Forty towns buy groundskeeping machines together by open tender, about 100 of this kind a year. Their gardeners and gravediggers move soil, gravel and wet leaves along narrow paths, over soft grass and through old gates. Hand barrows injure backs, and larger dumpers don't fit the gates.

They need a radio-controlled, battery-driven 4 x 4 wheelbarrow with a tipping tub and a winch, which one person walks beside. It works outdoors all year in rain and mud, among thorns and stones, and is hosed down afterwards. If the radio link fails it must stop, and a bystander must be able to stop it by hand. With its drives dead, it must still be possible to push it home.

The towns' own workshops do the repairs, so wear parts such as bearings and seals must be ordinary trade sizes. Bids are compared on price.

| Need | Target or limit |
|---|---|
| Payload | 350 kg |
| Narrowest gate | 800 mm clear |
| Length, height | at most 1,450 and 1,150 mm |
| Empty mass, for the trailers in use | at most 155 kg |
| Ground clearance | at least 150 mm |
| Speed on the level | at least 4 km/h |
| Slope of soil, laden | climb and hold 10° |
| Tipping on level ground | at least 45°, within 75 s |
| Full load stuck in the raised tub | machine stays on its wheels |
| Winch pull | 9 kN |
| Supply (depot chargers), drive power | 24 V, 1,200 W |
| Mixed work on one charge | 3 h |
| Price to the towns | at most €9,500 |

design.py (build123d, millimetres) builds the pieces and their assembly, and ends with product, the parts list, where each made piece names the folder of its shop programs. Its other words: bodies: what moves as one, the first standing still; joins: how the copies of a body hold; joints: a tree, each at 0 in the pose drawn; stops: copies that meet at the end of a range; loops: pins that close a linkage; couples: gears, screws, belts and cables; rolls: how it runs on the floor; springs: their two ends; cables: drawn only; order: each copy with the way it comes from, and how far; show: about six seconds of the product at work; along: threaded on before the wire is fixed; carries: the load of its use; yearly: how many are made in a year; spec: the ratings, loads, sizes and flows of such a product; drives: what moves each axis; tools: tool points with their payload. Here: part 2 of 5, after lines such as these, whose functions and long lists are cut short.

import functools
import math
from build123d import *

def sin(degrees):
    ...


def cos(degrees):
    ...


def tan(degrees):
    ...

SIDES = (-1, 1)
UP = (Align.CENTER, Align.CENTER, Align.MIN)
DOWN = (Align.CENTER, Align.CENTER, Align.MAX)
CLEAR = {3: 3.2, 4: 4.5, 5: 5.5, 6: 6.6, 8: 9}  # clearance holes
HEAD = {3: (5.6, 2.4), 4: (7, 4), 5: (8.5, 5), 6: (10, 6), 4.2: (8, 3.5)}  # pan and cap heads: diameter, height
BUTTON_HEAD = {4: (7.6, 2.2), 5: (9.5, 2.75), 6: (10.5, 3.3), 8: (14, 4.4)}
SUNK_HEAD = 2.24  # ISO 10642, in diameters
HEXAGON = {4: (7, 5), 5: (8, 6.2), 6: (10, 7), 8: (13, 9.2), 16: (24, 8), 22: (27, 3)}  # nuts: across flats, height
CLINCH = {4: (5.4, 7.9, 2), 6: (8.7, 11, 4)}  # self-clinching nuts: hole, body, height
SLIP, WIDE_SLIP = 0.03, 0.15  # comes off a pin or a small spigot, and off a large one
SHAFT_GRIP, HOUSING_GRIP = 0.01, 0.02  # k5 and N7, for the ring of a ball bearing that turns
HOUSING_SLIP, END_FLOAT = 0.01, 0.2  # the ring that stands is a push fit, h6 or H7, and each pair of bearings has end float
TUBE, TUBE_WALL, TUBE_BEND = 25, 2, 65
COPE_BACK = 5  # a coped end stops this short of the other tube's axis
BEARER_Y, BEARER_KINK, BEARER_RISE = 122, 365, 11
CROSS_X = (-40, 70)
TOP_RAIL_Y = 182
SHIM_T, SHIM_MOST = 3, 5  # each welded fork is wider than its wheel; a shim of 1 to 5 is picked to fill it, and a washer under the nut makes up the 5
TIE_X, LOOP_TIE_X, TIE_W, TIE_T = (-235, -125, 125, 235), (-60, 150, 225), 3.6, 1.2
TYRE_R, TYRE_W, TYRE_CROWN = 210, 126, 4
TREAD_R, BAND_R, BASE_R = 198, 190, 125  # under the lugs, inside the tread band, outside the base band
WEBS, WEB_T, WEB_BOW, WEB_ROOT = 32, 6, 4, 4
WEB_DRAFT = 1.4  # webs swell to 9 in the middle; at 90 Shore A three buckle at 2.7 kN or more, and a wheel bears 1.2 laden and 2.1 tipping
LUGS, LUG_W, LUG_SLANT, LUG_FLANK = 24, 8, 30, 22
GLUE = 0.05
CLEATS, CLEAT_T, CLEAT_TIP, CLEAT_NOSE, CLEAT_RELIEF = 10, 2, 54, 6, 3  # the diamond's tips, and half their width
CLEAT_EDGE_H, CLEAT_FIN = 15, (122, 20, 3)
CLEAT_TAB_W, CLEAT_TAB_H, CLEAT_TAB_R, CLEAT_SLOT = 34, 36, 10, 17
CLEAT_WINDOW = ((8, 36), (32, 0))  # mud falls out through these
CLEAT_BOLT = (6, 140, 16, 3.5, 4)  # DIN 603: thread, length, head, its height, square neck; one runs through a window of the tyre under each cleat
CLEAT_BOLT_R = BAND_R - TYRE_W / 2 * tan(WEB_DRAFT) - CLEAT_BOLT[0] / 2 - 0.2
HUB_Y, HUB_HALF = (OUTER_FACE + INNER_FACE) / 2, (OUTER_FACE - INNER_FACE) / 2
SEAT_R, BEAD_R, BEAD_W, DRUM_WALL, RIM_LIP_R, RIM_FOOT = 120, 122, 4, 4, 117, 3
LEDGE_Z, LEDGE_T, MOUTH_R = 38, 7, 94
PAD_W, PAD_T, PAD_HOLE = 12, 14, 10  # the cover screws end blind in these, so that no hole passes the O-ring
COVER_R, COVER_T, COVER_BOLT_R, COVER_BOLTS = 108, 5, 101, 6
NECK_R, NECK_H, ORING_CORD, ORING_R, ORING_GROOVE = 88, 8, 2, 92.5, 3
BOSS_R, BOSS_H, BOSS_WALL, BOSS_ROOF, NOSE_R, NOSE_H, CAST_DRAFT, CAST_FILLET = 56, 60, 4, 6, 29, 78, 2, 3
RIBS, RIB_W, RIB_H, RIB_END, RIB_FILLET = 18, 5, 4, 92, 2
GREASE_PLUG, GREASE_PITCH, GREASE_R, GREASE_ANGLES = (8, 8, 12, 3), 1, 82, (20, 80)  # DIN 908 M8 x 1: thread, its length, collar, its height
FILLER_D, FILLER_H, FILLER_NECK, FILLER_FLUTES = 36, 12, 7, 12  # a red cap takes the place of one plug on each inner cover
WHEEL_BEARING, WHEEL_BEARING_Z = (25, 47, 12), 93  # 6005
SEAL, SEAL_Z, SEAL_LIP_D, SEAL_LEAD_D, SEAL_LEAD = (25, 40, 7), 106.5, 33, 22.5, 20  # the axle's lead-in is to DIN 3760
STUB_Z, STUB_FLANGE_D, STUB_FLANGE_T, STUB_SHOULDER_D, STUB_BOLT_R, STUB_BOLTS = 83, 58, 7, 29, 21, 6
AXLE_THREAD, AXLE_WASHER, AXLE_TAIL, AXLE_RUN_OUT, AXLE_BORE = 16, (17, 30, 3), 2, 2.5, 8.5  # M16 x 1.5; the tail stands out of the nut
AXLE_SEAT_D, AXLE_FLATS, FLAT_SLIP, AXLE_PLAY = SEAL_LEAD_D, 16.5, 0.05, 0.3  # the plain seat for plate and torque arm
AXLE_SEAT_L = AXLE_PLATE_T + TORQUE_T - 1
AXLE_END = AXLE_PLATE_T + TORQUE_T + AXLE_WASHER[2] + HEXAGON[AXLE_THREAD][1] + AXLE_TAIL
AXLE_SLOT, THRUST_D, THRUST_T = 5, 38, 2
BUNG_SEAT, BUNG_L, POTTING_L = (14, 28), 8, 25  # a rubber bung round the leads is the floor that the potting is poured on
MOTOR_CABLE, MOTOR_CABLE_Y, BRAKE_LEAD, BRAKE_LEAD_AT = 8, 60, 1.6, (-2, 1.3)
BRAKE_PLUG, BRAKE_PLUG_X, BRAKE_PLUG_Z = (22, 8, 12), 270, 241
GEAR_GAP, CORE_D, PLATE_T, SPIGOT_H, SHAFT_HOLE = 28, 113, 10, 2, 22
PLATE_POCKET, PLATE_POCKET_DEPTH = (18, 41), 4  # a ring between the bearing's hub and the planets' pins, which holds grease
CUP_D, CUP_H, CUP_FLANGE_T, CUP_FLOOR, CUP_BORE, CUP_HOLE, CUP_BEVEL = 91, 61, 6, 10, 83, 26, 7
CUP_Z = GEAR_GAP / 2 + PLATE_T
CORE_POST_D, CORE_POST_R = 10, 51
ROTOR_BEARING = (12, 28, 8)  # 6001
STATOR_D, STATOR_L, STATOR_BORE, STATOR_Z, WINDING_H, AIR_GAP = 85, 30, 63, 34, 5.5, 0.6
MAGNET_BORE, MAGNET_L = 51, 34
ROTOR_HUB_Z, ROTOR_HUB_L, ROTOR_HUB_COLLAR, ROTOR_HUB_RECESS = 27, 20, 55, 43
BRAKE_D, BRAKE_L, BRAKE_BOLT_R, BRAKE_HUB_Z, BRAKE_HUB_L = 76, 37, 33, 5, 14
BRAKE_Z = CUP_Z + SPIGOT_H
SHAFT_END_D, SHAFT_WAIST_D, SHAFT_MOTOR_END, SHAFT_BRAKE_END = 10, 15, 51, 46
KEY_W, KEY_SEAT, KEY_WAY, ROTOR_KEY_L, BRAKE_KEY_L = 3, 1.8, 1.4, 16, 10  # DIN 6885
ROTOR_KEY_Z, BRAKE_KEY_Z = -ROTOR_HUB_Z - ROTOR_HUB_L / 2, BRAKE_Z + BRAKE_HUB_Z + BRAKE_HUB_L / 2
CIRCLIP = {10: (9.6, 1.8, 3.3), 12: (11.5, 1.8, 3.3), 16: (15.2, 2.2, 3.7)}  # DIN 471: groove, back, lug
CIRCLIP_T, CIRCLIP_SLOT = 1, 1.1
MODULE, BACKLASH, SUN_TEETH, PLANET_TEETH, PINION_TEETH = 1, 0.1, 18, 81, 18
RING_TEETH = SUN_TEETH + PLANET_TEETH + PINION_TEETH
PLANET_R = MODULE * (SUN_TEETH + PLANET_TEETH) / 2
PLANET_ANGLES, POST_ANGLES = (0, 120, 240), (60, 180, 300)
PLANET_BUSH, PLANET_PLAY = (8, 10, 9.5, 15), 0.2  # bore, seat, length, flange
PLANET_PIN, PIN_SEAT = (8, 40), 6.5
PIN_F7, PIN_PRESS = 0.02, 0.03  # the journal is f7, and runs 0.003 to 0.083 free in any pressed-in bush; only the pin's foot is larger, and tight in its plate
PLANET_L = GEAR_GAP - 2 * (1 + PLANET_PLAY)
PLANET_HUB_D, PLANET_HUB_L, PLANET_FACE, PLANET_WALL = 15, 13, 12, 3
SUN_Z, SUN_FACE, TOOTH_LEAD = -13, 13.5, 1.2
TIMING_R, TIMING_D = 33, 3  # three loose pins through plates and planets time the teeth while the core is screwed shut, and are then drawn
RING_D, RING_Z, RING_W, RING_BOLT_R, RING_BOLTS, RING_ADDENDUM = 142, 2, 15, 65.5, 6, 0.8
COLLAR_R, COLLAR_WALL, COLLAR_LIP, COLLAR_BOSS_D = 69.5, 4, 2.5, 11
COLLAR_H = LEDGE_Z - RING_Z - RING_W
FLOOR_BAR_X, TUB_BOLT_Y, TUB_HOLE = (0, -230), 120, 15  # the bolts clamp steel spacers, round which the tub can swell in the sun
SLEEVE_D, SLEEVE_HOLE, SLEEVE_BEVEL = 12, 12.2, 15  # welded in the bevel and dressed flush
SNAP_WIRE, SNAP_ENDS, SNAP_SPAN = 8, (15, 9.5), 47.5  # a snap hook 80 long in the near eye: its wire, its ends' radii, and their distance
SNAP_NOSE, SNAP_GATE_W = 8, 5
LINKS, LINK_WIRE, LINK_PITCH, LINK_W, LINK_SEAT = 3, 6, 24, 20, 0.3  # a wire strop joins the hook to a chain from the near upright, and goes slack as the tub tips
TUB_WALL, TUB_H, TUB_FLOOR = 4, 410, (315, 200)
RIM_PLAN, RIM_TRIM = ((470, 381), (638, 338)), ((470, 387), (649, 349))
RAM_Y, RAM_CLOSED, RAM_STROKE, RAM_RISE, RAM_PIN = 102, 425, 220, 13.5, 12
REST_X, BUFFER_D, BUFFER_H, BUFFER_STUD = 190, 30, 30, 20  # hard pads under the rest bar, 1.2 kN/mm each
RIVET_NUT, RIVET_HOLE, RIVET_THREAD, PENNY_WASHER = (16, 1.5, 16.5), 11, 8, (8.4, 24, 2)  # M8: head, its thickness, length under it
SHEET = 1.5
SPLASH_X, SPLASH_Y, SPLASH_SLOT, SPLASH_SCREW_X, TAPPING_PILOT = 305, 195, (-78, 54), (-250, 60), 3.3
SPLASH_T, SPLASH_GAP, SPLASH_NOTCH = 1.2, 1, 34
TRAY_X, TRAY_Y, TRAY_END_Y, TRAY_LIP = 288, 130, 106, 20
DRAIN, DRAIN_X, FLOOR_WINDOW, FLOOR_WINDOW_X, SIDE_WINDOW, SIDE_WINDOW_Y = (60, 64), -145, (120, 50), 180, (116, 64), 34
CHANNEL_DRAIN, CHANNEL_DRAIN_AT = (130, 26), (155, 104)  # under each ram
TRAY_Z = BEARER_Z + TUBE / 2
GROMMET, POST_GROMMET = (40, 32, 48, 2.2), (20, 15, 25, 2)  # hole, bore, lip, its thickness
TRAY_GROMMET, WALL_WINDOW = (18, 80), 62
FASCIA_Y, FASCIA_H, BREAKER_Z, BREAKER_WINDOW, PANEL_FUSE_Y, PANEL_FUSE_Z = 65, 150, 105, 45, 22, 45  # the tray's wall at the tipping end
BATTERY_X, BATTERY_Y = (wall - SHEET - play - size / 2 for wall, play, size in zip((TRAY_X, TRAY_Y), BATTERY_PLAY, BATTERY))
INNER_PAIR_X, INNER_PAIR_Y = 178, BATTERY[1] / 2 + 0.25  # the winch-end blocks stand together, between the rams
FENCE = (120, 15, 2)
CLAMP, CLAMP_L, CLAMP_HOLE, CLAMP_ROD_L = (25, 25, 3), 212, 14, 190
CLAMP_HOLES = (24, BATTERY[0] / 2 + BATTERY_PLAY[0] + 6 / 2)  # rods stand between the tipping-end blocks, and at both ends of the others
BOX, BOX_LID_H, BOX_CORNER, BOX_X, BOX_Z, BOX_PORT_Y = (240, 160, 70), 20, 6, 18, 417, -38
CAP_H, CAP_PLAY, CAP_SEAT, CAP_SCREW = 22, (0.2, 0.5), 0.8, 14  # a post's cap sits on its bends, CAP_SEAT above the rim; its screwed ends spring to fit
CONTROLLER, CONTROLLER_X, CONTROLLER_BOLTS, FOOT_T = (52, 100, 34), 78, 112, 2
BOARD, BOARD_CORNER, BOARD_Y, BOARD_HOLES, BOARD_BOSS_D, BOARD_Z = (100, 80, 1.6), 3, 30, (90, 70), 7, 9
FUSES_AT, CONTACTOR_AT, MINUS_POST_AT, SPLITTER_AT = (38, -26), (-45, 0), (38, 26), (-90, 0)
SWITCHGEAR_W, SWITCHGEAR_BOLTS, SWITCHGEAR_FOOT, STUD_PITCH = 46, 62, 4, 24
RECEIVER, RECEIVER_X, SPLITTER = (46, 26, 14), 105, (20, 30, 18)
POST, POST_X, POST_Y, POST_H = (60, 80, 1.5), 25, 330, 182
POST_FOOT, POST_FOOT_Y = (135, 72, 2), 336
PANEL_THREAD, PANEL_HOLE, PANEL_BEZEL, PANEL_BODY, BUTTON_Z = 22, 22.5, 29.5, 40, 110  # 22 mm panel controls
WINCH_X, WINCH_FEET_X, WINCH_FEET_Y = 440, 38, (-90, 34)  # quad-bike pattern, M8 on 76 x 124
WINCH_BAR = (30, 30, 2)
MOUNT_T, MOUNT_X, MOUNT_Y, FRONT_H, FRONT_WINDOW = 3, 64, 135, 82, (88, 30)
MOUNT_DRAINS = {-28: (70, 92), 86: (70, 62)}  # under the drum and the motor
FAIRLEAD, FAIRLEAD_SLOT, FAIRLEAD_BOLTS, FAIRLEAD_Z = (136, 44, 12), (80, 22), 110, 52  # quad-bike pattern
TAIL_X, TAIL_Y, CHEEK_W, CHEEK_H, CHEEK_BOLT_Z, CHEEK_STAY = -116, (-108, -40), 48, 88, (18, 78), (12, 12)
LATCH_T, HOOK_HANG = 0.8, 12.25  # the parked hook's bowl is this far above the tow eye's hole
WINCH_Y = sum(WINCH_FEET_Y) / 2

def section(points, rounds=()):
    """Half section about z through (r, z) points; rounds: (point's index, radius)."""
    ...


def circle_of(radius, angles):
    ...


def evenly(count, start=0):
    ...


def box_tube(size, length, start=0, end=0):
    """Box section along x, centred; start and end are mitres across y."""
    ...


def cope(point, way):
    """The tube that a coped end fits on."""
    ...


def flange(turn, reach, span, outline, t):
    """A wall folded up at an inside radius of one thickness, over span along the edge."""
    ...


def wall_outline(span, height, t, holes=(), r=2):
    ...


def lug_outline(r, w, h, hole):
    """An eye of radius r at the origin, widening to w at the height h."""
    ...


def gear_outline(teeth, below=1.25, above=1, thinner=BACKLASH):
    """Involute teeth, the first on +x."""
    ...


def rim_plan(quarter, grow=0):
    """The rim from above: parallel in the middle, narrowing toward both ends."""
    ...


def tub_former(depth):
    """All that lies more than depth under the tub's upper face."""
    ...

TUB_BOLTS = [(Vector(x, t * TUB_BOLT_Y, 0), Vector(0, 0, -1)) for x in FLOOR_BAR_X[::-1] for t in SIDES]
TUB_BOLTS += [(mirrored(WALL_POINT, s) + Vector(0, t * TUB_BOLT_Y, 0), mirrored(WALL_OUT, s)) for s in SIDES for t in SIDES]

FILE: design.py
def make_tub():
    with BuildPart() as tub:
        add(tub_former(0))
        add(tub_former(TUB_WALL), mode=Mode.SUBTRACT)
        extrude(rim_plan(RIM_TRIM), amount=TUB_H + 1, mode=Mode.INTERSECT)
        with Locations(*[Plane(point, z_dir=way) for point, way in TUB_BOLTS]):
            Cylinder(TUB_HOLE / 2, 4 * TUB_WALL, mode=Mode.SUBTRACT)
    return tub.part


# ---------------------------------------------------------------- wheel


def rim_seat(play=0):
    """The tyre's seat from the middle outward, with the bead that keeps it on."""
    edge, step = TYRE_W / 2, BEAD_R - SEAT_R
    return [(SEAT_R + play, edge - BEAD_W - 2 * step), (BEAD_R + play, edge - BEAD_W), (BEAD_R + play, edge)]


def crowned(inner, outer):
    with BuildSketch(Plane.XZ) as band:
        with BuildLine():
            Polyline((outer - TYRE_CROWN, -TYRE_W / 2), (inner, -TYRE_W / 2), (inner, TYRE_W / 2), (outer - TYRE_CROWN, TYRE_W / 2))
            ThreePointArc((outer - TYRE_CROWN, TYRE_W / 2), (outer, 0), (outer - TYRE_CROWN, -TYRE_W / 2))
        make_face()
    return band.sketch


def tyre_lug(side):
    """One arm of a chevron, from the middle of the tread out over the shoulder."""
    run = TYRE_W / 2 / cos(LUG_SLANT)
    with BuildPart() as lug:
        with BuildSketch(Plane((TYRE_R + 1, 0, 0), (0, sin(LUG_SLANT), side * cos(LUG_SLANT)), (1, 0, 0))):
            with Locations((run / 2 + 6, 0)):
                Rectangle(run + 20, LUG_W)
        extrude(amount=BAND_R - TYRE_R - 4, taper=-LUG_FLANK)
        revolve(crowned(BAND_R + 2, TYRE_R), Axis.Z, mode=Mode.INTERSECT)
    return lug.part


def tyre_window():
    """The gap between two bowed webs, which narrows from each face to the middle."""
    ends = lambda side: [Vector(r, side * WEB_T / 2) for r in (BASE_R - 1, BAND_R + 1)]
    turned = [point.rotate(Axis.Z, 360 / WEBS) for point in ends(-1)]
    with BuildPart() as window:
        with BuildSketch(Plane.XY.offset(-TYRE_W / 2)) as gap:
            with BuildLine():
                for start, end in (ends(1), turned):
                    SagittaArc(start, end, WEB_BOW)
                for start, end in zip(ends(1), turned):
                    Line(start, end)
            make_face()
            Circle(BAND_R, mode=Mode.INTERSECT)
            Circle(BASE_R, mode=Mode.SUBTRACT)
            fillet(gap.vertices(), WEB_ROOT)
        extrude(amount=TYRE_W / 2, taper=WEB_DRAFT)
        mirror(about=Plane.XY)
    return window.part


def make_tyre():
    seat, window = rim_seat(GLUE), tyre_window()
    with BuildPart() as tyre:
        revolve(crowned(SEAT_R, TREAD_R), Axis.Z)
        revolve(section([(SEAT_R - 1, -TYRE_W / 2), (SEAT_R - 1, TYRE_W / 2), *seat[::-1], *[(r, -z) for r, z in seat]]), Axis.Z, mode=Mode.SUBTRACT)
        with PolarLocations(0, WEBS):
            add(window, mode=Mode.SUBTRACT)
        for side in SIDES:
            lug = tyre_lug(side)
            with PolarLocations(0, LUGS, 90 / LUGS * (1 + side)):
                add(lug)
    return tyre.part


CLEAT_HALF = TYRE_W / 2 - CLEAT_T  # to where the tabs' bends begin
CLEAT_EDGE = (Vector(CLEAT_TIP, CLEAT_NOSE), Vector(CLEAT_TAB_W / 2, CLEAT_HALF - CLEAT_RELIEF))
CLEAT_EDGE_TURN = math.degrees(math.atan2(CLEAT_EDGE[0].X - CLEAT_EDGE[1].X, CLEAT_EDGE[1].Y - CLEAT_EDGE[0].Y))  # the way that an edge faces


def cleat_floor():
    """A diamond, with a tongue toward each shoulder of the tyre."""
    quarter = [*[(p.X, p.Y) for p in CLEAT_EDGE], (CLEAT_TAB_W / 2, CLEAT_HALF)]
    with BuildSketch() as floor:
        Polygon(*[(s * x, t * y) for s, t in ((1, 1), (-1, 1), (-1, -1), (1, -1)) for x, y in quarter[::s * t]], align=None)
        with BuildSketch(mode=Mode.PRIVATE) as window:
            Polygon(*CLEAT_WINDOW[::-1], (CLEAT_WINDOW[0][0], -CLEAT_WINDOW[0][1]), align=None)
            fillet(window.vertices(), 3)
        with PolarLocations(0, 2):
            add(window.sketch, mode=Mode.SUBTRACT)
    return floor.sketch


def make_cleat():
    """Four edges stand up as a zigzag; two tabs reach down over the tyre's sides."""
    t, (tip, root) = CLEAT_T, CLEAT_EDGE
    way = (root - tip).normalized()
    out, span, tab_span = way.cross(Vector(0, 0, 1)), (tip.dot(way), root.dot(way)), (-CLEAT_TAB_W / 2, CLEAT_TAB_W / 2)
    edge = flange(CLEAT_EDGE_TURN, tip.dot(out) + 2 * t, span, wall_outline(span, CLEAT_EDGE_H, t), t)
    with BuildSketch() as tab:
        add(wall_outline(tab_span, CLEAT_TAB_H + t, t, r=CLEAT_TAB_R))
        with Locations((0, TYRE_R + t - CLEAT_BOLT_R)):
            SlotCenterToCenter(CLEAT_SLOT, CLEAR[CLEAT_BOLT[0]], mode=Mode.SUBTRACT)
    with BuildPart() as cleat:
        extrude(cleat_floor(), amount=t, dir=(0, 0, 1))
        with PolarLocations(0, 2):
            add([edge, edge.mirror(Plane.YZ), Pos(0, 0, t) * Rot(0, 180, 0) * flange(90, TYRE_W / 2 + t, tab_span, tab.sketch, t)])
    return cleat.part


def make_cleat_fin():
    length, height, t = CLEAT_FIN
    with BuildPart() as fin:
        with BuildSketch() as outline:
            Rectangle(length, height, align=(Align.CENTER, Align.MIN))
            fillet(outline.vertices().group_by(Axis.Y)[-1], 5)
        extrude(amount=t)
    return fin.part


# from the tyre's edge down the lip, across the cover's ledge and into its mouth
DRUM_FACE = [(RIM_LIP_R, TYRE_W / 2), (SEAT_R - DRUM_WALL, LEDGE_Z + RIM_FOOT), (SEAT_R - DRUM_WALL - RIM_FOOT, LEDGE_Z), (MOUTH_R + 1, LEDGE_Z), (MOUTH_R, LEDGE_Z - 1.7), (MOUTH_R, LEDGE_Z - LEDGE_T)]
DRUM_ROOM = (SEAT_R - DRUM_WALL, LEDGE_Z - LEDGE_T)


def drum_room():
    """The hollow between the ledges, with a pad behind each cover screw."""
    radius, half = DRUM_ROOM
    with BuildPart() as pad:
        with BuildSketch(Plane.XY.offset(LEDGE_Z - PAD_T)), Locations((COVER_BOLT_R + PAD_W, 0)):
            SlotCenterToCenter(2 * PAD_W, PAD_W)
        extrude(amount=PAD_T)
        fillet(pad.edges().group_by(Axis.Z)[0], RIB_FILLET)
    with BuildPart() as room:
        Cylinder(radius, 2 * half)
        fillet(room.edges().filter_by(GeomType.CIRCLE), CAST_FILLET)
        with Locations(Plane.XY, -Plane.XY), PolarLocations(0, COVER_BOLTS):
            add(pad.part, mode=Mode.SUBTRACT)
        fillet(room.edges(Select.NEW), RIB_FILLET)
    return room.part


def make_hub_drum():
    half = [*rim_seat(), *DRUM_FACE[:-1]]
    with BuildPart() as drum:
        revolve(section(half + [(r, -z) for r, z in half[::-1]]), Axis.Z)
        add(drum_room(), mode=Mode.SUBTRACT)
        with Locations(*[Plane((0, 0, s * LEDGE_Z), (1, 0, 0), (0, 0, s)) for s in SIDES]), PolarLocations(COVER_BOLT_R, COVER_BOLTS):
            Cylinder(5 / 2, PAD_HOLE, align=DOWN, mode=Mode.SUBTRACT)  # M5
    return drum.part


COVER_BEARING_Z, COVER_SEAL_Z = WHEEL_BEARING_Z - LEDGE_Z, SEAL_Z - LEDGE_Z
COVER_ROOF = BOSS_H - BOSS_ROOF
COLLAR_END = -COLLAR_H - COLLAR_LIP
WHEEL_SEAT_R, ROTOR_SEAT_R = (WHEEL_BEARING[1] - HOUSING_GRIP) / 2, (ROTOR_BEARING[1] + HOUSING_SLIP) / 2
COVER_BORE = [(WHEEL_SEAT_R + 0.7, COVER_ROOF), (WHEEL_SEAT_R, COVER_ROOF + 0.7), (WHEEL_SEAT_R, COVER_BEARING_Z + WHEEL_BEARING[2]),
              (SEAL[1] / 2 + 0.5, COVER_BEARING_Z + WHEEL_BEARING[2]), (SEAL[1] / 2, COVER_BEARING_Z + WHEEL_BEARING[2] + 1), (SEAL[1] / 2, COVER_SEAL_Z + SEAL[2]),
              (SEAL_LIP_D / 2, COVER_SEAL_Z + SEAL[2]), (SEAL_LIP_D / 2, NOSE_H)]


def cover_casting(stock=0):
    """The cover as it leaves the sand, with stock on its neck, rim and collar."""
    lean = tan(CAST_DRAFT)
    end, neck, inner = COLLAR_END - stock, -NECK_H - stock, BOSS_R - BOSS_WALL
    profile = [(0, NOSE_H), (NOSE_R - 1, NOSE_H), (NOSE_R, BOSS_H), (BOSS_R - BOSS_H * lean, BOSS_H), (BOSS_R, COVER_T),
               (COVER_R + stock * (1 - lean * 3), COVER_T), (COVER_R + stock, -stock),
               (MOUTH_R + stock + 0.4, -stock), (MOUTH_R + stock, neck), (NECK_R - neck * lean, neck), (NECK_R, 0),
               (COLLAR_R + COLLAR_WALL + 1, 0), (COLLAR_R + COLLAR_WALL + 1 + end * lean, end), (COLLAR_R - 1 - end * lean, end), (COLLAR_R - 1, 0),
               (inner, 0), (inner - COVER_ROOF * lean, COVER_ROOF), (0, COVER_ROOF)]
    rounds = [(k, CAST_FILLET) for k in (1, 2, 4, 10, 11, 14, 15, 16)] + [(3, CAST_FILLET + BOSS_WALL), (7, RIB_FILLET)]
    with BuildPart() as cover:
        revolve(section(profile, rounds), Axis.Z)
        with BuildSketch(Plane.XY.offset(end)), PolarLocations(RING_BOLT_R, RING_BOLTS):
            Circle(COLLAR_BOSS_D / 2)
            Rectangle(COLLAR_BOSS_D / 2, COLLAR_BOSS_D, align=(Align.MIN, Align.CENTER))
        extrude(amount=1 - end, taper=-CAST_DRAFT)
        fillet(cover.edges(Select.NEW), RIB_FILLET)
        with BuildSketch(Plane.XY.offset(COVER_T - 1)):
            with PolarLocations((RIB_END + BOSS_R - 2) / 2, RIBS, 180 / RIBS):
                Rectangle(RIB_END - BOSS_R + 2, RIB_W)
        extrude(amount=RIB_H + 1, taper=8)
        fillet(cover.edges(Select.NEW), RIB_FILLET)
    return cover.part


def make_hub_cover():
    neck, groove = MOUTH_R - WIDE_SLIP / 2, (-NECK_H - ORING_GROOVE) / 2
    with BuildPart() as cover:
        add(cover_casting())
        revolve(section([(0, COVER_ROOF - 1), (COVER_BORE[0][0], COVER_ROOF - 1), *COVER_BORE, (0, NOSE_H)]), Axis.Z, mode=Mode.SUBTRACT)
        revolve(section([(neck - 0.7, -NECK_H), (COVER_R, -NECK_H), (COVER_R, 0), (neck, 0), (neck, groove + ORING_GROOVE), (ORING_R, groove + ORING_GROOVE),
                         (ORING_R, groove), (neck, groove), (neck, 0.7 - NECK_H)]), Axis.Z, mode=Mode.SUBTRACT)  # centring neck and O-ring groove
        with Locations((0, 0, -COLLAR_H)):
            Cylinder(RING_D / 2, 2 * COLLAR_LIP, align=DOWN, mode=Mode.SUBTRACT)  # the ring gear's seat
            with PolarLocations(RING_BOLT_R, RING_BOLTS):
                Cylinder(4 / 2, 14, align=UP, mode=Mode.SUBTRACT)  # M4
        with PolarLocations(COVER_BOLT_R, COVER_BOLTS):
            Hole(CLEAR[5] / 2)
        with Locations(*circle_of(GREASE_R, GREASE_ANGLES)):
            Hole(GREASE_PLUG[0] / 2)  # M8 x 1
    return cover.part


RING_TIPS, PINION_TIPS = MODULE * (RING_TEETH / 2 - RING_ADDENDUM), MODULE * (PINION_TEETH / 2 + 1)


def ring_gaps():
    return gear_outline(RING_TEETH, RING_ADDENDUM, 1.25, -BACKLASH)


def make_ring_gear():
    with BuildPart() as ring:
        Cylinder((RING_D - WIDE_SLIP) / 2, RING_W, align=UP)
        chamfer(ring.edges().filter_by(GeomType.CIRCLE), 0.5)
        extrude(ring_gaps(), amount=RING_W, dir=(0, 0, 1), mode=Mode.SUBTRACT)
        Cone(RING_TIPS + TOOTH_LEAD, RING_TIPS - TOOTH_LEAD, 2 * TOOTH_LEAD, align=UP, mode=Mode.SUBTRACT)  # leads the pinions in
        with Locations(Plane.YX), PolarLocations(RING_BOLT_R, RING_BOLTS, 90):
            CounterSinkHole(CLEAR[4] / 2, SUNK_HEAD * 4 / 2, counter_sink_angle=90)
    return ring.part


STUB_SEAT_Z, STUB_SHOULDER_Z = (z - STUB_Z for z in (WHEEL_BEARING_Z - END_FLOAT / 2, HUB_HALF - THRUST_T))
STUB_TRACK_Z, STUB_BOLT_ANGLES = STUB_SHOULDER_Z - (SEAL[0] - SEAL_LEAD_D) / 2 / tan(SEAL_LEAD), evenly(STUB_BOLTS)


def stub_ends(shims):
    """Where a stub axle's flats end, and where its thread does."""
    return [HUB_HALF - STUB_Z + shims + length for length in (AXLE_SEAT_L, AXLE_END)]


def stub_profile(shims):
    """From the thread's tip over the plain seat, the seal's track and the bearing's seat to the flange."""
    (flats, end), thread, seat, flange = stub_ends(shims), AXLE_THREAD / 2, AXLE_SEAT_D / 2, (STUB_FLANGE_D - SLIP) / 2
    return [(thread - 1, end), (thread, end - 1), (thread, flats), (seat - 0.5, flats), (seat, flats - 0.5), (seat, STUB_SHOULDER_Z),
            (WHEEL_BEARING[0] / 2, STUB_TRACK_Z), (WHEEL_BEARING[0] / 2, STUB_SEAT_Z), (STUB_SHOULDER_D / 2, STUB_SEAT_Z), (STUB_SHOULDER_D / 2, STUB_FLANGE_T),
            (flange, STUB_FLANGE_T), (flange, 0.5), (flange - 0.5, 0)]


def stub_axle(shims):  # the seal's track is hardened; seat and flange are ground in one holding
    flats, end = stub_ends(shims)
    bung, depth = BUNG_SEAT[0] / 2, BUNG_SEAT[1]
    with BuildPart() as stub:
        revolve(section([(AXLE_BORE / 2, end), *stub_profile(shims), (bung + 1, 0), (bung, 1), (bung, depth), (AXLE_BORE / 2, depth)]), Axis.Z)
        with Locations((0, 0, STUB_SHOULDER_Z)), GridLocations(0, AXLE_FLATS - FLAT_SLIP + AXLE_SEAT_D, 1, 2):
            Box(AXLE_SEAT_D, AXLE_SEAT_D, flats - STUB_SHOULDER_Z, align=UP, mode=Mode.SUBTRACT)
        with Locations((0, 0, STUB_FLANGE_T)), Locations(*circle_of(STUB_BOLT_R, STUB_BOLT_ANGLES)):
            CounterSinkHole(CLEAR[5] / 2, SUNK_HEAD * 5 / 2, counter_sink_angle=90)
    return stub.part


def make_stub_axle():
    with BuildPart() as stub:
        add(stub_axle(0))
        with Locations((0, 0, stub_ends(0)[1])):
            Box(2 * AXLE_THREAD, AXLE_SLOT, AXLE_TAIL, align=DOWN, mode=Mode.SUBTRACT)  # the brake's leads turn out in this slot, inside the guard's width
    return stub.part


def make_inner_stub_axle():  # longer by the shims
    return stub_axle(SHIM_MOST)


STATOR_SEAT = STATOR_Z + STATOR_L - CUP_Z
CUP_OUTSIDE = [(CUP_D / 2 - CUP_BEVEL, CUP_H), (CUP_D / 2, CUP_H - CUP_BEVEL), (CUP_D / 2, CUP_FLANGE_T), (CORE_D / 2, CUP_FLANGE_T), (CORE_D / 2, 0)]
STATOR_SEAT_R = (STATOR_D + GLUE) / 2
CUP_INSIDE = [(STATOR_SEAT_R + 0.5, 0), (STATOR_SEAT_R, 0.5), (STATOR_SEAT_R, STATOR_SEAT), (CUP_BORE / 2, STATOR_SEAT), (CUP_BORE / 2, CUP_H - CUP_FLOOR), (CUP_HOLE / 2, CUP_H - CUP_FLOOR)]
CUP_RECESS = [(STUB_FLANGE_D / 2 + 0.4, CUP_H), (STUB_FLANGE_D / 2, CUP_H - 0.4), (STUB_FLANGE_D / 2, STUB_Z - CUP_Z), (CUP_HOLE / 2, STUB_Z - CUP_Z)]


def make_core_cup():  # the inner one holds the stator, the outer one covers the brake
    with BuildPart() as cup:
        revolve(section([*CUP_OUTSIDE, *CUP_INSIDE, *CUP_RECESS[::-1]]), Axis.Z)
        with Locations(*circle_of(CORE_POST_R, POST_ANGLES)):
            Hole(CLEAR[5] / 2)
        with Locations(*circle_of(STUB_BOLT_R, STUB_BOLT_ANGLES)):
            Hole(5 / 2)  # M5
    return cup.part


SPIGOT_R = STATOR_D / 2
PLATE_OUTSIDE = [(SPIGOT_R - 0.4, PLATE_T + SPIGOT_H), (SPIGOT_R, PLATE_T + SPIGOT_H - 0.4), (SPIGOT_R, PLATE_T), (CORE_D / 2, PLATE_T), (CORE_D / 2, 0)]
PLATE_SEAT = ROTOR_BEARING[2] + END_FLOAT / 2
PLATE_INSIDE = [(ROTOR_SEAT_R + 0.5, 0), (ROTOR_SEAT_R, 0.5), (ROTOR_SEAT_R, PLATE_SEAT), (SHAFT_HOLE / 2, PLATE_SEAT), (SHAFT_HOLE / 2, PLATE_T + SPIGOT_H)]


def make_carrier_plate():
    with BuildPart() as plate:
        revolve(section([*PLATE_OUTSIDE, *PLATE_INSIDE]), Axis.Z)
        with BuildSketch():
            Circle(PLATE_POCKET[1])
            Circle(PLATE_POCKET[0], mode=Mode.SUBTRACT)
        extrude(amount=PLATE_POCKET_DEPTH, mode=Mode.SUBTRACT)
        for radius, angles, d in ((CORE_POST_R, POST_ANGLES, CLEAR[5]), (BRAKE_BOLT_R, POST_ANGLES, 4), (TIMING_R, PLANET_ANGLES, TIMING_D)):
            with Locations(*circle_of(radius, angles)):
                Hole(d / 2)
        with Locations(*circle_of(PLANET_R, PLANET_ANGLES)):  # blind, so that the two plates shut the planets' pins in
            Cylinder(PLANET_PIN[0] / 2, PIN_SEAT, align=UP, mode=Mode.SUBTRACT)
            Cylinder(PLANET_PIN[0] / 2 - 0.1, PIN_SEAT + 0.6, align=UP, mode=Mode.SUBTRACT)
    return plate.part


def make_core_post():
    with BuildPart() as post:
        Cylinder(CORE_POST_D / 2, GEAR_GAP, align=UP)
        chamfer(post.edges().filter_by(GeomType.CIRCLE), 0.3)
        Hole(5 / 2)  # M5
    return post.part


def shaft_end(journal_end, end):
    """From a tip of the sun shaft to its bearing's shoulder, measured from the middle."""
    r, seat = (SHAFT_END_D - SLIP) / 2, (ROTOR_BEARING[0] + SHAFT_GRIP) / 2
    return [(r - 0.6, end), (r, end - 0.6), (r, journal_end), (seat - 0.3, journal_end), (seat, journal_end - 0.8), (seat, GEAR_GAP / 2), (SHAFT_WAIST_D / 2, GEAR_GAP / 2)]


SHAFT_BRAKE_SIDE, SHAFT_MOTOR_SIDE = shaft_end(BRAKE_Z, SHAFT_BRAKE_END), [(r, -z) for r, z in shaft_end(ROTOR_HUB_Z, SHAFT_MOTOR_END)]
SHAFT_GROOVE_Z = -ROTOR_HUB_Z - ROTOR_HUB_L - CIRCLIP_SLOT
KEY_FLOOR = SHAFT_END_D / 2 - KEY_SEAT
SHAFT_KEYS = ((ROTOR_KEY_Z, ROTOR_KEY_L), (BRAKE_KEY_Z, BRAKE_KEY_L))


def make_sun_shaft():
    with BuildPart() as shaft:
        revolve(section([(0, SHAFT_BRAKE_END), *SHAFT_BRAKE_SIDE, *SHAFT_MOTOR_SIDE[::-1], (0, -SHAFT_MOTOR_END)]), Axis.Z)
        extrude(Pos(0, 0, SUN_Z) * gear_outline(SUN_TEETH), amount=SUN_FACE, dir=(0, 0, 1))
        with BuildSketch(Plane.XY.offset(SHAFT_GROOVE_Z)):
            Circle(SHAFT_END_D)
            Circle(CIRCLIP[SHAFT_END_D][0] / 2, mode=Mode.SUBTRACT)
        extrude(amount=CIRCLIP_SLOT, mode=Mode.SUBTRACT)
        with BuildSketch(Plane.YZ.offset(KEY_FLOOR)):
            for z, length in SHAFT_KEYS:
                with Locations((0, z)):
                    SlotOverall(length, KEY_W, rotation=90)
        extrude(amount=KEY_W, mode=Mode.SUBTRACT)
    return shaft.part


MAGNET_Z = STATOR_Z - (MAGNET_L - STATOR_L) / 2 - ROTOR_HUB_Z
ROTOR_HUB_END, MAGNET_SEAT_R = MAGNET_Z + MAGNET_L, (MAGNET_BORE - SLIP) / 2
ROTOR_HUB_OUTSIDE = [(MAGNET_SEAT_R - 0.5, ROTOR_HUB_END), (MAGNET_SEAT_R, ROTOR_HUB_END - 0.5), (MAGNET_SEAT_R, MAGNET_Z), (ROTOR_HUB_COLLAR / 2, MAGNET_Z), (ROTOR_HUB_COLLAR / 2, 0)]
ROTOR_HUB_INSIDE = [(ROTOR_HUB_RECESS / 2, ROTOR_HUB_END), (ROTOR_HUB_RECESS / 2, ROTOR_HUB_L), (SHAFT_END_D / 2, ROTOR_HUB_L), (SHAFT_END_D / 2, 0)]


def make_rotor_hub():
    with BuildPart() as hub:
        revolve(section([*ROTOR_HUB_OUTSIDE, *ROTOR_HUB_INSIDE[::-1]]), Axis.Z)
        Box(SHAFT_END_D / 2 + KEY_WAY, KEY_W, ROTOR_HUB_L, align=(Align.MIN, Align.CENTER, Align.MIN), mode=Mode.SUBTRACT)
    return hub.part


PIN_JOURNAL_D, PIN_FOOT_D, PIN_FOOT_L = PLANET_PIN[0] - PIN_F7, PLANET_PIN[0] + PIN_PRESS, (PLANET_PIN[1] - GEAR_GAP) / 2
PIN_PROFILE = [(PIN_JOURNAL_D / 2 - 0.4, 0), (PIN_JOURNAL_D / 2, 1.5), (PIN_JOURNAL_D / 2, PLANET_PIN[1] - PIN_FOOT_L), (PIN_FOOT_D / 2, PLANET_PIN[1] - PIN_FOOT_L),
               (PIN_FOOT_D / 2, PLANET_PIN[1] - 0.5), (PIN_FOOT_D / 2 - 0.5, PLANET_PIN[1])]


def make_planet_pin():  # hardened and ground; the bushes go on over its tapered tip, and never touch its foot
    with BuildPart() as pin:
        revolve(section([(0, 0), *PIN_PROFILE, (0, PLANET_PIN[1])]), Axis.Z)
    return pin.part


def make_planet_pinion():  # its hub is knurled for the nylon wheel
    with BuildPart() as pinion:
        Cylinder(PLANET_HUB_D / 2, PLANET_HUB_L, align=UP)
        chamfer(pinion.edges().sort_by(Axis.Z)[0], 0.5)
        extrude(Pos(0, 0, PLANET_HUB_L) * gear_outline(PINION_TEETH), amount=PLANET_L - PLANET_HUB_L, dir=(0, 0, 1))
        revolve(section([(PINION_TIPS + s * TOOTH_LEAD, PLANET_L - t * 2 * TOOTH_LEAD) for s, t in ((-1, 0), (1, 0), (1, 1))]), Axis.Z, mode=Mode.SUBTRACT)  # leads into the ring
        Hole(PLANET_BUSH[1] / 2)
    return pinion.part


def make_planet_wheel():  # moulded on its pinion and hobbed in time with it
    bore, rim = PLANET_HUB_D / 2, MODULE * (PLANET_TEETH / 2 - 1.25) - PLANET_WALL
    web, hub = PLANET_WALL / 2, bore + PLANET_WALL + 0.5
    with BuildPart() as wheel:
        extrude(gear_outline(PLANET_TEETH), amount=PLANET_FACE / 2, both=True)
        Cylinder(hub + 1, PLANET_HUB_L)
        for s in SIDES:
            revolve(section([(hub, s * web), (rim - 0.2, s * web), (rim, s * PLANET_HUB_L / 2), (hub - 0.2, s * PLANET_HUB_L / 2)], [(0, 1), (1, 1)]), Axis.Z, mode=Mode.SUBTRACT)
        Hole(bore)
        with Locations((TIMING_R - PLANET_R, 0)):
            Hole(TIMING_D / 2)
    return wheel.part


# ---------------------------------------------------------------- tray, covers and boxes

CONTROLLER_HOLES = [(s * CONTROLLER_X, t * CONTROLLER_BOLTS / 2) for s in SIDES for t in SIDES]
BOARD_POSTS = [(s * BOARD_HOLES[0] / 2, BOARD_Y + t * BOARD_HOLES[1] / 2) for s in SIDES for t in SIDES]
SWITCHGEAR_HOLES = [*[(x + t * SWITCHGEAR_BOLTS / 2, y) for x, y in (FUSES_AT, MINUS_POST_AT) for t in SIDES], *[(CONTACTOR_AT[0], CONTACTOR_AT[1] + t * SWITCHGEAR_BOLTS / 2) for t in SIDES]]

CLAMP_RODS = [*[(-BATTERY_X, t * CLAMP_HOLES[0]) for t in SIDES], *[(INNER_PAIR_X + t * CLAMP_HOLES[1], 0) for t in SIDES]]
BLOCKS = [(x, t * y) for t in SIDES for x, y in ((-BATTERY_X, BATTERY_Y), (INNER_PAIR_X, INNER_PAIR_Y))]


def make_battery_tray():  # its side walls rise to carry the control boxes
    middle, side, end = BOX_Z - TRAY_Z, (2 * SHEET - TRAY_X, TRAY_X - 2 * SHEET), (-TRAY_END_Y, TRAY_END_Y)
    with BuildPart() as tray:
        with BuildSketch():
            Rectangle(2 * (TRAY_X - 2 * SHEET), 2 * (TRAY_Y - 2 * SHEET))
            for spots, size in (([(DRAIN_X, 0)], DRAIN), ([(math.copysign(FLOOR_WINDOW_X, x), y) for x, y in BLOCKS], FLOOR_WINDOW),
                                ([(CHANNEL_DRAIN_AT[0], s * CHANNEL_DRAIN_AT[1]) for s in SIDES], CHANNEL_DRAIN)):
                with Locations(*spots):
                    RectangleRounded(*size, 10, mode=Mode.SUBTRACT)
            for spots, d in (([(TRAY_GROMMET[0], s * TRAY_GROMMET[1]) for s in SIDES], GROMMET[0]), (SWITCHGEAR_HOLES, CLINCH[4][0]), (CLAMP_RODS, CLINCH[6][0])):
                with Locations(*spots):
                    Circle(d / 2, mode=Mode.SUBTRACT)
        extrude(amount=SHEET)
        for s in SIDES:
            u = -s * BOX_X
            with BuildSketch(mode=Mode.PRIVATE) as wall:
                add([wall_outline(side, TRAY_LIP, SHEET, r=6), wall_outline((u - BOX[0] / 2 + 15, u + BOX[0] / 2 - 15), middle + BOX[1] / 2, SHEET, r=8)])
                with Locations(*[(u + x, middle + y) for x, y in CONTROLLER_HOLES]):
                    Circle(CLINCH[4][0] / 2, mode=Mode.SUBTRACT)
                with Locations((u, middle + BOX_PORT_Y)):
                    Circle(WALL_WINDOW / 2, mode=Mode.SUBTRACT)
                with Locations((u, middle + SIDE_WINDOW_Y)):
                    RectangleRounded(*SIDE_WINDOW, 10, mode=Mode.SUBTRACT)
            add(flange(90 * s, TRAY_Y, side, wall.sketch, SHEET))
        with BuildSketch(mode=Mode.PRIVATE) as fascia:  # the breaker and the two panel fuses are reached here with the tub down
            holes = [hole for s in SIDES for hole in ((s * PANEL_FUSE_Y, PANEL_FUSE_Z, PANEL_HOLE), (0, BREAKER_Z + s * SWITCHGEAR_BOLTS / 2, CLINCH[4][0]))]
            add([wall_outline(end, TRAY_LIP, SHEET, r=6), wall_outline((-FASCIA_Y, FASCIA_Y), FASCIA_H, SHEET, holes, 8)])
            with Locations((0, BREAKER_Z)):
                RectangleRounded(BREAKER_WINDOW, BREAKER_WINDOW, 4, mode=Mode.SUBTRACT)
        add([flange(0, TRAY_X, end, wall_outline(end, TRAY_LIP, SHEET, r=6), SHEET), flange(180, TRAY_X, end, fascia.sketch, SHEET)])
    return tray.part


def make_battery_fence():  # keeps a block from sliding across the tray
    with BuildPart() as fence:
        with BuildSketch() as outline:
            Rectangle(*FENCE[:2], align=(Align.CENTER, Align.MIN))
            fillet(outline.vertices().group_by(Axis.Y)[-1], 5)
        extrude(amount=FENCE[2])
    return fence.part


def make_splash_cover():  # in halves, each with a slot that its ram rises through
    with BuildPart() as cover:
        with BuildSketch():
            with Locations((0, SPLASH_GAP / 2)):
                RectangleRounded(2 * SPLASH_X, SPLASH_Y - SPLASH_GAP / 2, 6, align=(Align.CENTER, Align.MIN))
            with Locations((SPLASH_SLOT[0], RAM_Y)):
                RectangleRounded(2 * SPLASH_X, SPLASH_SLOT[1], 10, align=(Align.MIN, Align.CENTER), mode=Mode.SUBTRACT)
            with Locations((REST_X, TOP_RAIL_Y + SPLASH_NOTCH / 2)):
                SlotCenterToCenter(SPLASH_NOTCH, SPLASH_NOTCH, rotation=90, mode=Mode.SUBTRACT)
            with Locations(*[(x, TOP_RAIL_Y) for x in SPLASH_SCREW_X]):
                Circle(CLEAR[5] / 2, mode=Mode.SUBTRACT)
        extrude(amount=SPLASH_T)
    return cover.part


def make_battery_clamp():  # an angle across a pair of blocks
    w, h, wall = CLAMP
    with BuildPart() as clamp:
        with BuildSketch(Plane.YZ):
            Polygon((0, 0), (w, 0), (w, wall), (wall, wall), (wall, h), (0, h), align=None)
        extrude(amount=CLAMP_L / 2, both=True)
        with Locations(*[(s * x, CLAMP_HOLE) for x in CLAMP_HOLES for s in SIDES]):
            Hole(CLEAR[6] / 2)
    return clamp.part


def make_control_board():
    with BuildPart() as board:
        with BuildSketch():
            RectangleRounded(BOARD[0], BOARD[1], BOARD_CORNER)
            with GridLocations(*BOARD_HOLES, 2, 2):
                Circle(CLEAR[3] / 2, mode=Mode.SUBTRACT)
        extrude(amount=BOARD[2])
    return board.part


CAP_RISE, CAP_PLAN = CAP_SEAT + SHEET, [size + 2 * (SHEET + play) for size, play in zip(POST, CAP_PLAY)]
POST_SCREW = POST_H / 2 + CAP_RISE - CAP_SCREW


def make_switch_post():
    with BuildPart() as post:
        add(box_tube(POST, POST_H))
        with Locations(Plane.XZ):
            with Locations((BUTTON_Z - POST_H / 2, 0)):
                Cylinder(PANEL_HOLE / 2, POST[0], align=UP, mode=Mode.SUBTRACT)
            with Locations((POST_SCREW, 0)):
                Hole(TAPPING_PILOT / 2)
    return post.part


def make_post_foot():
    with BuildPart() as foot:
        with BuildSketch():
            RectangleRounded(POST_FOOT[0], POST_FOOT[1], 4)
            with Locations((POST_X - sum(CROSS_X) / 2, 0)):
                Circle(POST_GROMMET[0] / 2, mode=Mode.SUBTRACT)  # for the leads
        extrude(amount=POST_FOOT[2])
    return foot.part


def make_post_cap():
    length, width = CAP_PLAN
    with BuildPart() as cap:
        Box(length - 4 * SHEET, width - 4 * SHEET, SHEET, align=UP)
        Hole(PANEL_HOLE / 2)
        for turn in (0, 90, 180, 270):
            reach, half = (width / 2, length / 2) if turn % 180 else (length / 2, width / 2)
            wall = wall_outline((SHEET + 0.2 - half, half - SHEET - 0.2), CAP_H, SHEET, [] if turn % 180 else [(0, CAP_SCREW, CLEAR[4])], 0)
            add(flange(turn, reach, (2 * SHEET - half, half - 2 * SHEET), wall, SHEET))
    return cap.part


def make_winch_bar():
    with BuildPart() as bar:
        add(box_tube(WINCH_BAR, 2 * (BEARER_Y - COPE_BACK)))
        add([cope((s * BEARER_Y, 0, 0), (0, 1, 0)) for s in SIDES], mode=Mode.SUBTRACT)
        with Locations(*[Plane((y, 0, s * WINCH_BAR[1] / 2), (1, 0, 0), (0, 0, s)) for s in SIDES for y in WINCH_FEET_Y]):
            CounterSinkHole(SLEEVE_HOLE / 2, SLEEVE_BEVEL / 2, WINCH_BAR[1] / 2, 90)
    return bar.part


WINCH_FEET = [(s * WINCH_FEET_X, y) for s in SIDES for y in WINCH_FEET_Y]
CHEEK_X, CHEEK_Z = TAIL_X + CHEEK_W / 2, sum(CHEEK_BOLT_Z) / 2
CHEEK_HOLES = [*[(CHEEK_X, z, CLEAR[5]) for z in CHEEK_BOLT_Z], (CHEEK_X + CHEEK_STAY[0], CHEEK_Z + CHEEK_STAY[1], CLEAR[5])]


def make_winch_mount():
    """Base, a wall for the fairlead folded up in front, and a cheek for the contactor behind."""
    bend, cheek = 2 * MOUNT_T, (TAIL_X, TAIL_X + CHEEK_W)
    with BuildPart() as mount:
        with BuildSketch():
            Polygon((MOUNT_X - bend, -MOUNT_Y), (MOUNT_X - bend, MOUNT_Y), (bend - MOUNT_X, MOUNT_Y), (bend - MOUNT_X, TAIL_Y[1]), (TAIL_X, TAIL_Y[1]),
                    (TAIL_X, TAIL_Y[0] + bend), (cheek[1], TAIL_Y[0] + bend), (cheek[1], TAIL_Y[0] + 2 * bend), (bend - MOUNT_X, TAIL_Y[0] + 2 * bend), (bend - MOUNT_X, -MOUNT_Y), align=None)
            with Locations(*WINCH_FEET):
                Circle(CLEAR[8] / 2, mode=Mode.SUBTRACT)
            for y, size in MOUNT_DRAINS.items():
                with Locations((0, y)):
                    RectangleRounded(*size, 12, mode=Mode.SUBTRACT)
        extrude(amount=MOUNT_T)
        with BuildSketch(mode=Mode.PRIVATE) as front:
            Polygon((-MOUNT_Y, bend), (MOUNT_Y, bend), (MOUNT_Y, 24), (WINCH_Y + 70, FRONT_H), (WINCH_Y - 70, FRONT_H), (-MOUNT_Y, 24), align=None)
            fillet(front.vertices().filter_by(lambda v: v.Y > 2 * bend), 8)
            with Locations((WINCH_Y, FAIRLEAD_Z)):
                SlotOverall(*FRONT_WINDOW, mode=Mode.SUBTRACT)
                with GridLocations(FAIRLEAD_BOLTS, 0, 2, 1):
                    Circle(CLEAR[8] / 2, mode=Mode.SUBTRACT)
        add(flange(0, MOUNT_X, (-MOUNT_Y, MOUNT_Y), front.sketch, MOUNT_T))
        add(flange(-90, -TAIL_Y[0], cheek, wall_outline(cheek, CHEEK_H, MOUNT_T, CHEEK_HOLES, 10), MOUNT_T))
    return mount.part


# ---------------------------------------------------------------- standard parts


def shank(d, length):
    tip = 0.1 * d
    return [(0, -length), (d / 2 - tip, -length), (d / 2, tip - length)]


def screw(profile, top, key):
    """A screw from its half section, with a hexagon socket in its head."""
    with BuildPart() as part:
        revolve(section(profile), Axis.Z)
        with BuildSketch(Plane.XY.offset(top)):
            RegularPolygon(key / 2, 6, major_radius=False)
        extrude(amount=-key / 2, mode=Mode.SUBTRACT)
    return part.part


def make_cap_screw(d, length):
    r, h = HEAD[d][0] / 2, HEAD[d][1]
    return screw([*shank(d, length), (d / 2, 0), (r, 0), (r, h - 0.4), (r - 0.4, h), (0, h)], h, d - 1)


def make_button_screw(d, length):
    r, h = BUTTON_HEAD[d][0] / 2, BUTTON_HEAD[d][1]
    return screw([*shank(d, length), (d / 2, 0), (r, 0), (r, 0.2 * h), (0.8 * r, 0.65 * h), (0.5 * r, h), (0, h)], h, 0.6 * d)


def make_countersunk_screw(d, length):
    r = SUNK_HEAD * d / 2
    return screw([*shank(d, length), (d / 2, d / 2 - r), (r, 0), (0, 0)], 0, 0.6 * d)


def make_pan_screw(d, length):
    r, h = HEAD[d][0] / 2, HEAD[d][1]
    with BuildPart() as part:
        revolve(section([*shank(d, length), (d / 2, 0), (r, 0), (r, h), (0, h)], [(5, h / 2)]), Axis.Z)
        with Locations((0, 0, h)), PolarLocations(0, 2, 0, 180):
            Box(r, 0.2 * d, h, mode=Mode.SUBTRACT)
    return part.part


def hexagon(flats, height):
    corner = flats / 2 / cos(30)
    bevel = (corner - flats / 2) * tan(30)
    with BuildPart() as part:
        with BuildSketch():
            RegularPolygon(flats / 2, 6, major_radius=False)
        extrude(amount=height)
        revolve(section([(0, 0), (flats / 2 - 0.1, 0), (corner + 0.1, bevel), (corner + 0.1, height - bevel), (flats / 2 - 0.1, height), (0, height)]), Axis.Z, mode=Mode.INTERSECT)
    return part.part


def make_hexagon_bolt(d, length):
    with BuildPart() as bolt:
        add(hexagon(HEXAGON[d][0], 0.66 * d))
        revolve(section([*shank(d, length), (d / 2, 0), (0, 0)]), Axis.Z)
    return bolt.part


def make_carriage_bolt():
    d, length, head, height, neck = CLEAT_BOLT
    with BuildPart() as bolt:
        revolve(section([*shank(d, length), (d / 2, 0), (head / 2, 0), (head / 2, 0.2 * height), (0.35 * head, 0.7 * height), (0.15 * head, height), (0, height)]), Axis.Z)
        Box(d + 0.2, d + 0.2, neck, align=DOWN)
    return bolt.part


def make_nut(d):
    with BuildPart() as nut:
        add(hexagon(*HEXAGON[d]))
        Hole(d / 2)
    return nut.part


def make_lock_nut(d):
    flats, height = HEXAGON[d]
    with BuildPart() as nut:
        add(hexagon(flats, 0.74 * height))
        Cylinder(0.45 * flats, height, align=UP)
        Hole(d / 2)
    return nut.part


def make_ring(bore, outside, length):
    """Washers, spacers, standoffs and the rings of bearings."""
    with BuildPart() as ring:
        Cylinder(outside / 2, length, align=UP)
        Hole(bore / 2)
    return ring.part


def make_clinch_nut(d):
    hole, body, height = CLINCH[d]
    with BuildPart() as nut:
        Cylinder(body / 2, height, align=UP)
        Cylinder(hole / 2, 0.9, align=DOWN)
        Hole(d / 2)
    return nut.part


def make_threaded_rod(d, length):
    with BuildPart() as rod:
        Cylinder(d / 2, length, align=DOWN)
        chamfer(rod.edges().filter_by(GeomType.CIRCLE), 0.1 * d)
    return rod.part


def make_grease_plug():
    d, length, collar, height = GREASE_PLUG
    return screw([*shank(d, length), (d / 2, 0), (collar / 2, 0), (collar / 2, height - 0.5), (collar / 2 - 0.5, height), (0, height)], height, 4)


def make_filler_cap():
    (d, length, collar, _), r, top = GREASE_PLUG, FILLER_D / 2, FILLER_NECK + FILLER_H
    with BuildPart() as cap:
        revolve(section([*shank(d, length), (d / 2, 0), (collar / 2, 0), (collar / 2, FILLER_NECK), (r, FILLER_NECK), (r, top), (r - 6, top), (r - 8, top - 2), (0, top - 2)],
                        [(8, 2)]), Axis.Z)
        with PolarLocations(r + 1, FILLER_FLUTES):
            Hole(5)
    return cap.part


def make_flanged_bush(bore, seat, length, flange_d):
    running = (bore + SLIP) / 2
    with BuildPart() as bush:
        revolve(section([(running, 1 - length), (seat / 2 - 0.2, 1 - length), (seat / 2, 1.6 - length), (seat / 2, 0),
                         (flange_d / 2, 0), (flange_d / 2, 1), (running + 0.5, 1), (running, 0.5)]), Axis.Z)
    return bush.part


def make_circlip(d):
    groove, back, lug = CIRCLIP[d]
    with BuildPart() as clip:
        with BuildSketch():
            with Locations((0, 0.2 * back)):
                Circle(groove / 2 + 0.8 * back)
            Rectangle(3 * lug, groove, align=(Align.CENTER, Align.MAX))
            Circle(groove / 2 + lug, mode=Mode.INTERSECT)
            Circle(groove / 2, mode=Mode.SUBTRACT)
            Rectangle(0.8 * lug, groove, align=(Align.CENTER, Align.MAX), mode=Mode.SUBTRACT)
        extrude(amount=CIRCLIP_T)
    return clip.part


def make_key(length):
    with BuildPart() as key:
        with BuildSketch():
            SlotOverall(length, KEY_W)
        extrude(amount=KEY_W)
        chamfer(key.edges().group_by(Axis.Z)[0] + key.edges().group_by(Axis.Z)[-1], 0.2)
    return key.part


def make_shaft_seal():
    """Its dust lip is at z = 0, its sprung lip toward the grease."""
    r, outer, w = SEAL[0] / 2, SEAL[1] / 2, SEAL[2]
    with BuildPart() as seal:
        revolve(section([(outer - 0.5, 0), (outer, 0.7), (outer, w), (outer - 2, w), (outer - 2, 2),
                         (r + 2.2, 2), (r + 2.6, w - 1), (r + 1.6, w - 0.4), (r, 5), (r + 1.4, 1.6), (r, 0.5), (r + 1.5, 0)]), Axis.Z)
    return seal.part


def make_o_ring():
    with BuildPart() as ring:
        Torus(ORING_R + ORING_CORD / 2, ORING_CORD / 2)
    return ring.part


def make_grommet(hole, bore, outside, lip, panel):
    with BuildPart() as grommet:
        half = [(bore / 2, lip), (outside / 2, lip), (outside / 2, 0), (hole / 2, 0)]
        revolve(section(half + [(r, -panel - z) for r, z in half[::-1]], [(1, 0.8), (6, 0.8)]), Axis.Z)
    return grommet.part


def make_rivet_nut():  # before its neck is folded behind the wall
    head, head_t, length = RIVET_NUT
    r, neck = RIVET_HOLE / 2, RIVET_THREAD - length
    with BuildPart() as nut:
        revolve(section([(4, -length), (r - 0.4, -length), (r, 0.4 - length), (r, 0), (head / 2, 0), (head / 2, head_t), (4.5, head_t), (4.5, neck), (4, neck)]), Axis.Z)
    return nut.part


def make_buffer_plate():
    with BuildPart() as plate:
        revolve(section([*shank(8, BUFFER_STUD), (4, 0), (BUFFER_D / 2, 0), (BUFFER_D / 2, 2), (0, 2)]), Axis.Z)
    return plate.part


def make_buffer_rubber():
    with BuildPart() as rubber:
        revolve(section([(0, 2), (BUFFER_D / 2, 2), (BUFFER_D / 2, BUFFER_H), (0, BUFFER_H)], [(2, 2)]), Axis.Z)
    return rubber.part


def make_cable_tie():
    """Round a frame tube, with room for two leads under it."""
    with BuildPart() as tie:
        with BuildSketch():
            add([lug_outline(TUBE / 2 + TIE_T, 7, TUBE / 2 + 2 + TIE_T, 1)])
            with Locations((0, TUBE / 2 + 2 + TIE_T)):
                Rectangle(5, 4, align=(Align.CENTER, Align.MIN))
            Circle(TUBE / 2, mode=Mode.SUBTRACT)
            with Locations((0, TUBE / 2)):
                Rectangle(4.4, 4.2, mode=Mode.SUBTRACT)
        extrude(amount=TIE_W / 2, both=True)
    return tie.part


BRAKE_HOLES, MOTOR_HOLES = [(BRAKE_LEAD_AT[0], s * BRAKE_LEAD_AT[1], BRAKE_LEAD) for s in SIDES], [(0, 0, MOTOR_CABLE)]


def make_bung(outside, leads):  # its axle squeezes it by a tenth or more onto its leads, so that no resin runs into the core
    with BuildPart() as bung:
        Cylinder(outside / 2, BUNG_L, align=DOWN)
        chamfer(bung.edges().filter_by(GeomType.CIRCLE), (outside - BUNG_SEAT[0]) / 2 + 0.15)
        for x, y, d in leads:
            with Locations((x, y)):
                Hole(d / 2)
    return bung.part


def make_potting(leads):  # poured from the axle's end onto the bung; nothing that it touches moves
    with BuildPart() as potting:
        Cylinder((AXLE_BORE - GLUE) / 2, POTTING_L, align=UP)
        for x, y, d in leads:
            with Locations((x, y)):
                Hole((d + GLUE) / 2)
    return potting.part


def make_snap_gate():
    """A leaf that is rooted in the hook's tail, and lies under its nose."""
    with BuildPart() as gate:
        with Locations((SNAP_SPAN / 2, SNAP_ENDS[0])):
            Box(SNAP_SPAN - SNAP_NOSE, LATCH_T, SNAP_GATE_W)
    return gate.part


def make_snap_hook():
    """About the middle of its wide end, with the narrow end toward +x and the gate toward +y."""
    wide, narrow = SNAP_ENDS
    lean = 2 * math.degrees(math.atan2(wide - narrow, SNAP_SPAN))
    with BuildPart() as hook:
        with BuildLine():
            nose = Line((SNAP_NOSE, wide), (0, wide))
            bow = JernArc(nose @ 1, nose % 1, wide, 180 + lean)
            back = PolarLine(bow @ 1, SNAP_SPAN, direction=bow % 1)
            eye = JernArc(back @ 1, back % 1, narrow, 180 - lean)
            Line(eye @ 1, (SNAP_SPAN - SNAP_NOSE, wide))
        with BuildSketch(Plane(nose @ 0, z_dir=nose % 0)):
            Circle(SNAP_WIRE / 2)
        sweep()
        add(make_snap_gate(), mode=Mode.SUBTRACT)
        with Locations((SNAP_NOSE, wide + LATCH_T / 2)):
            Box(SNAP_NOSE, SNAP_WIRE, 2 * SNAP_WIRE, align=(Align.CENTER, Align.MAX, Align.CENTER), mode=Mode.SUBTRACT)  # lets the gate open inward
    return hook.part


def make_chain():
    with BuildPart() as link:
        with BuildSketch(mode=Mode.PRIVATE) as loop:
            SlotOverall(LINK_PITCH + LINK_WIRE, LINK_W - LINK_WIRE)
        with BuildSketch(Plane.YZ), Locations(((LINK_W - LINK_WIRE) / 2, 0)):
            Circle(LINK_WIRE / 2)
        sweep(path=loop.wire())
    with BuildPart() as chain:
        with Locations(*[Pos(LINK_PITCH / 2 + k * (LINK_PITCH + LINK_SEAT), 0) * Rot(90 * k, 0, 0) for k in range(LINKS)]):
            add(link.part)
    return chain.part


def make_splitter():
    with BuildPart() as splitter:
        Box(*SPLITTER, align=UP)
        fillet(splitter.edges().filter_by(Axis.Z), 4)
    return splitter.part


def make_brake_plug():
    with BuildPart() as plug:
        Box(*BRAKE_PLUG)
        fillet(plug.edges().filter_by(Axis.X), 2)
        with Locations((0, 0, BRAKE_PLUG[2] / 2)):
            Box(BRAKE_PLUG[0] / 2, 3, 1.5, align=UP)  # its latch
    return plug.part
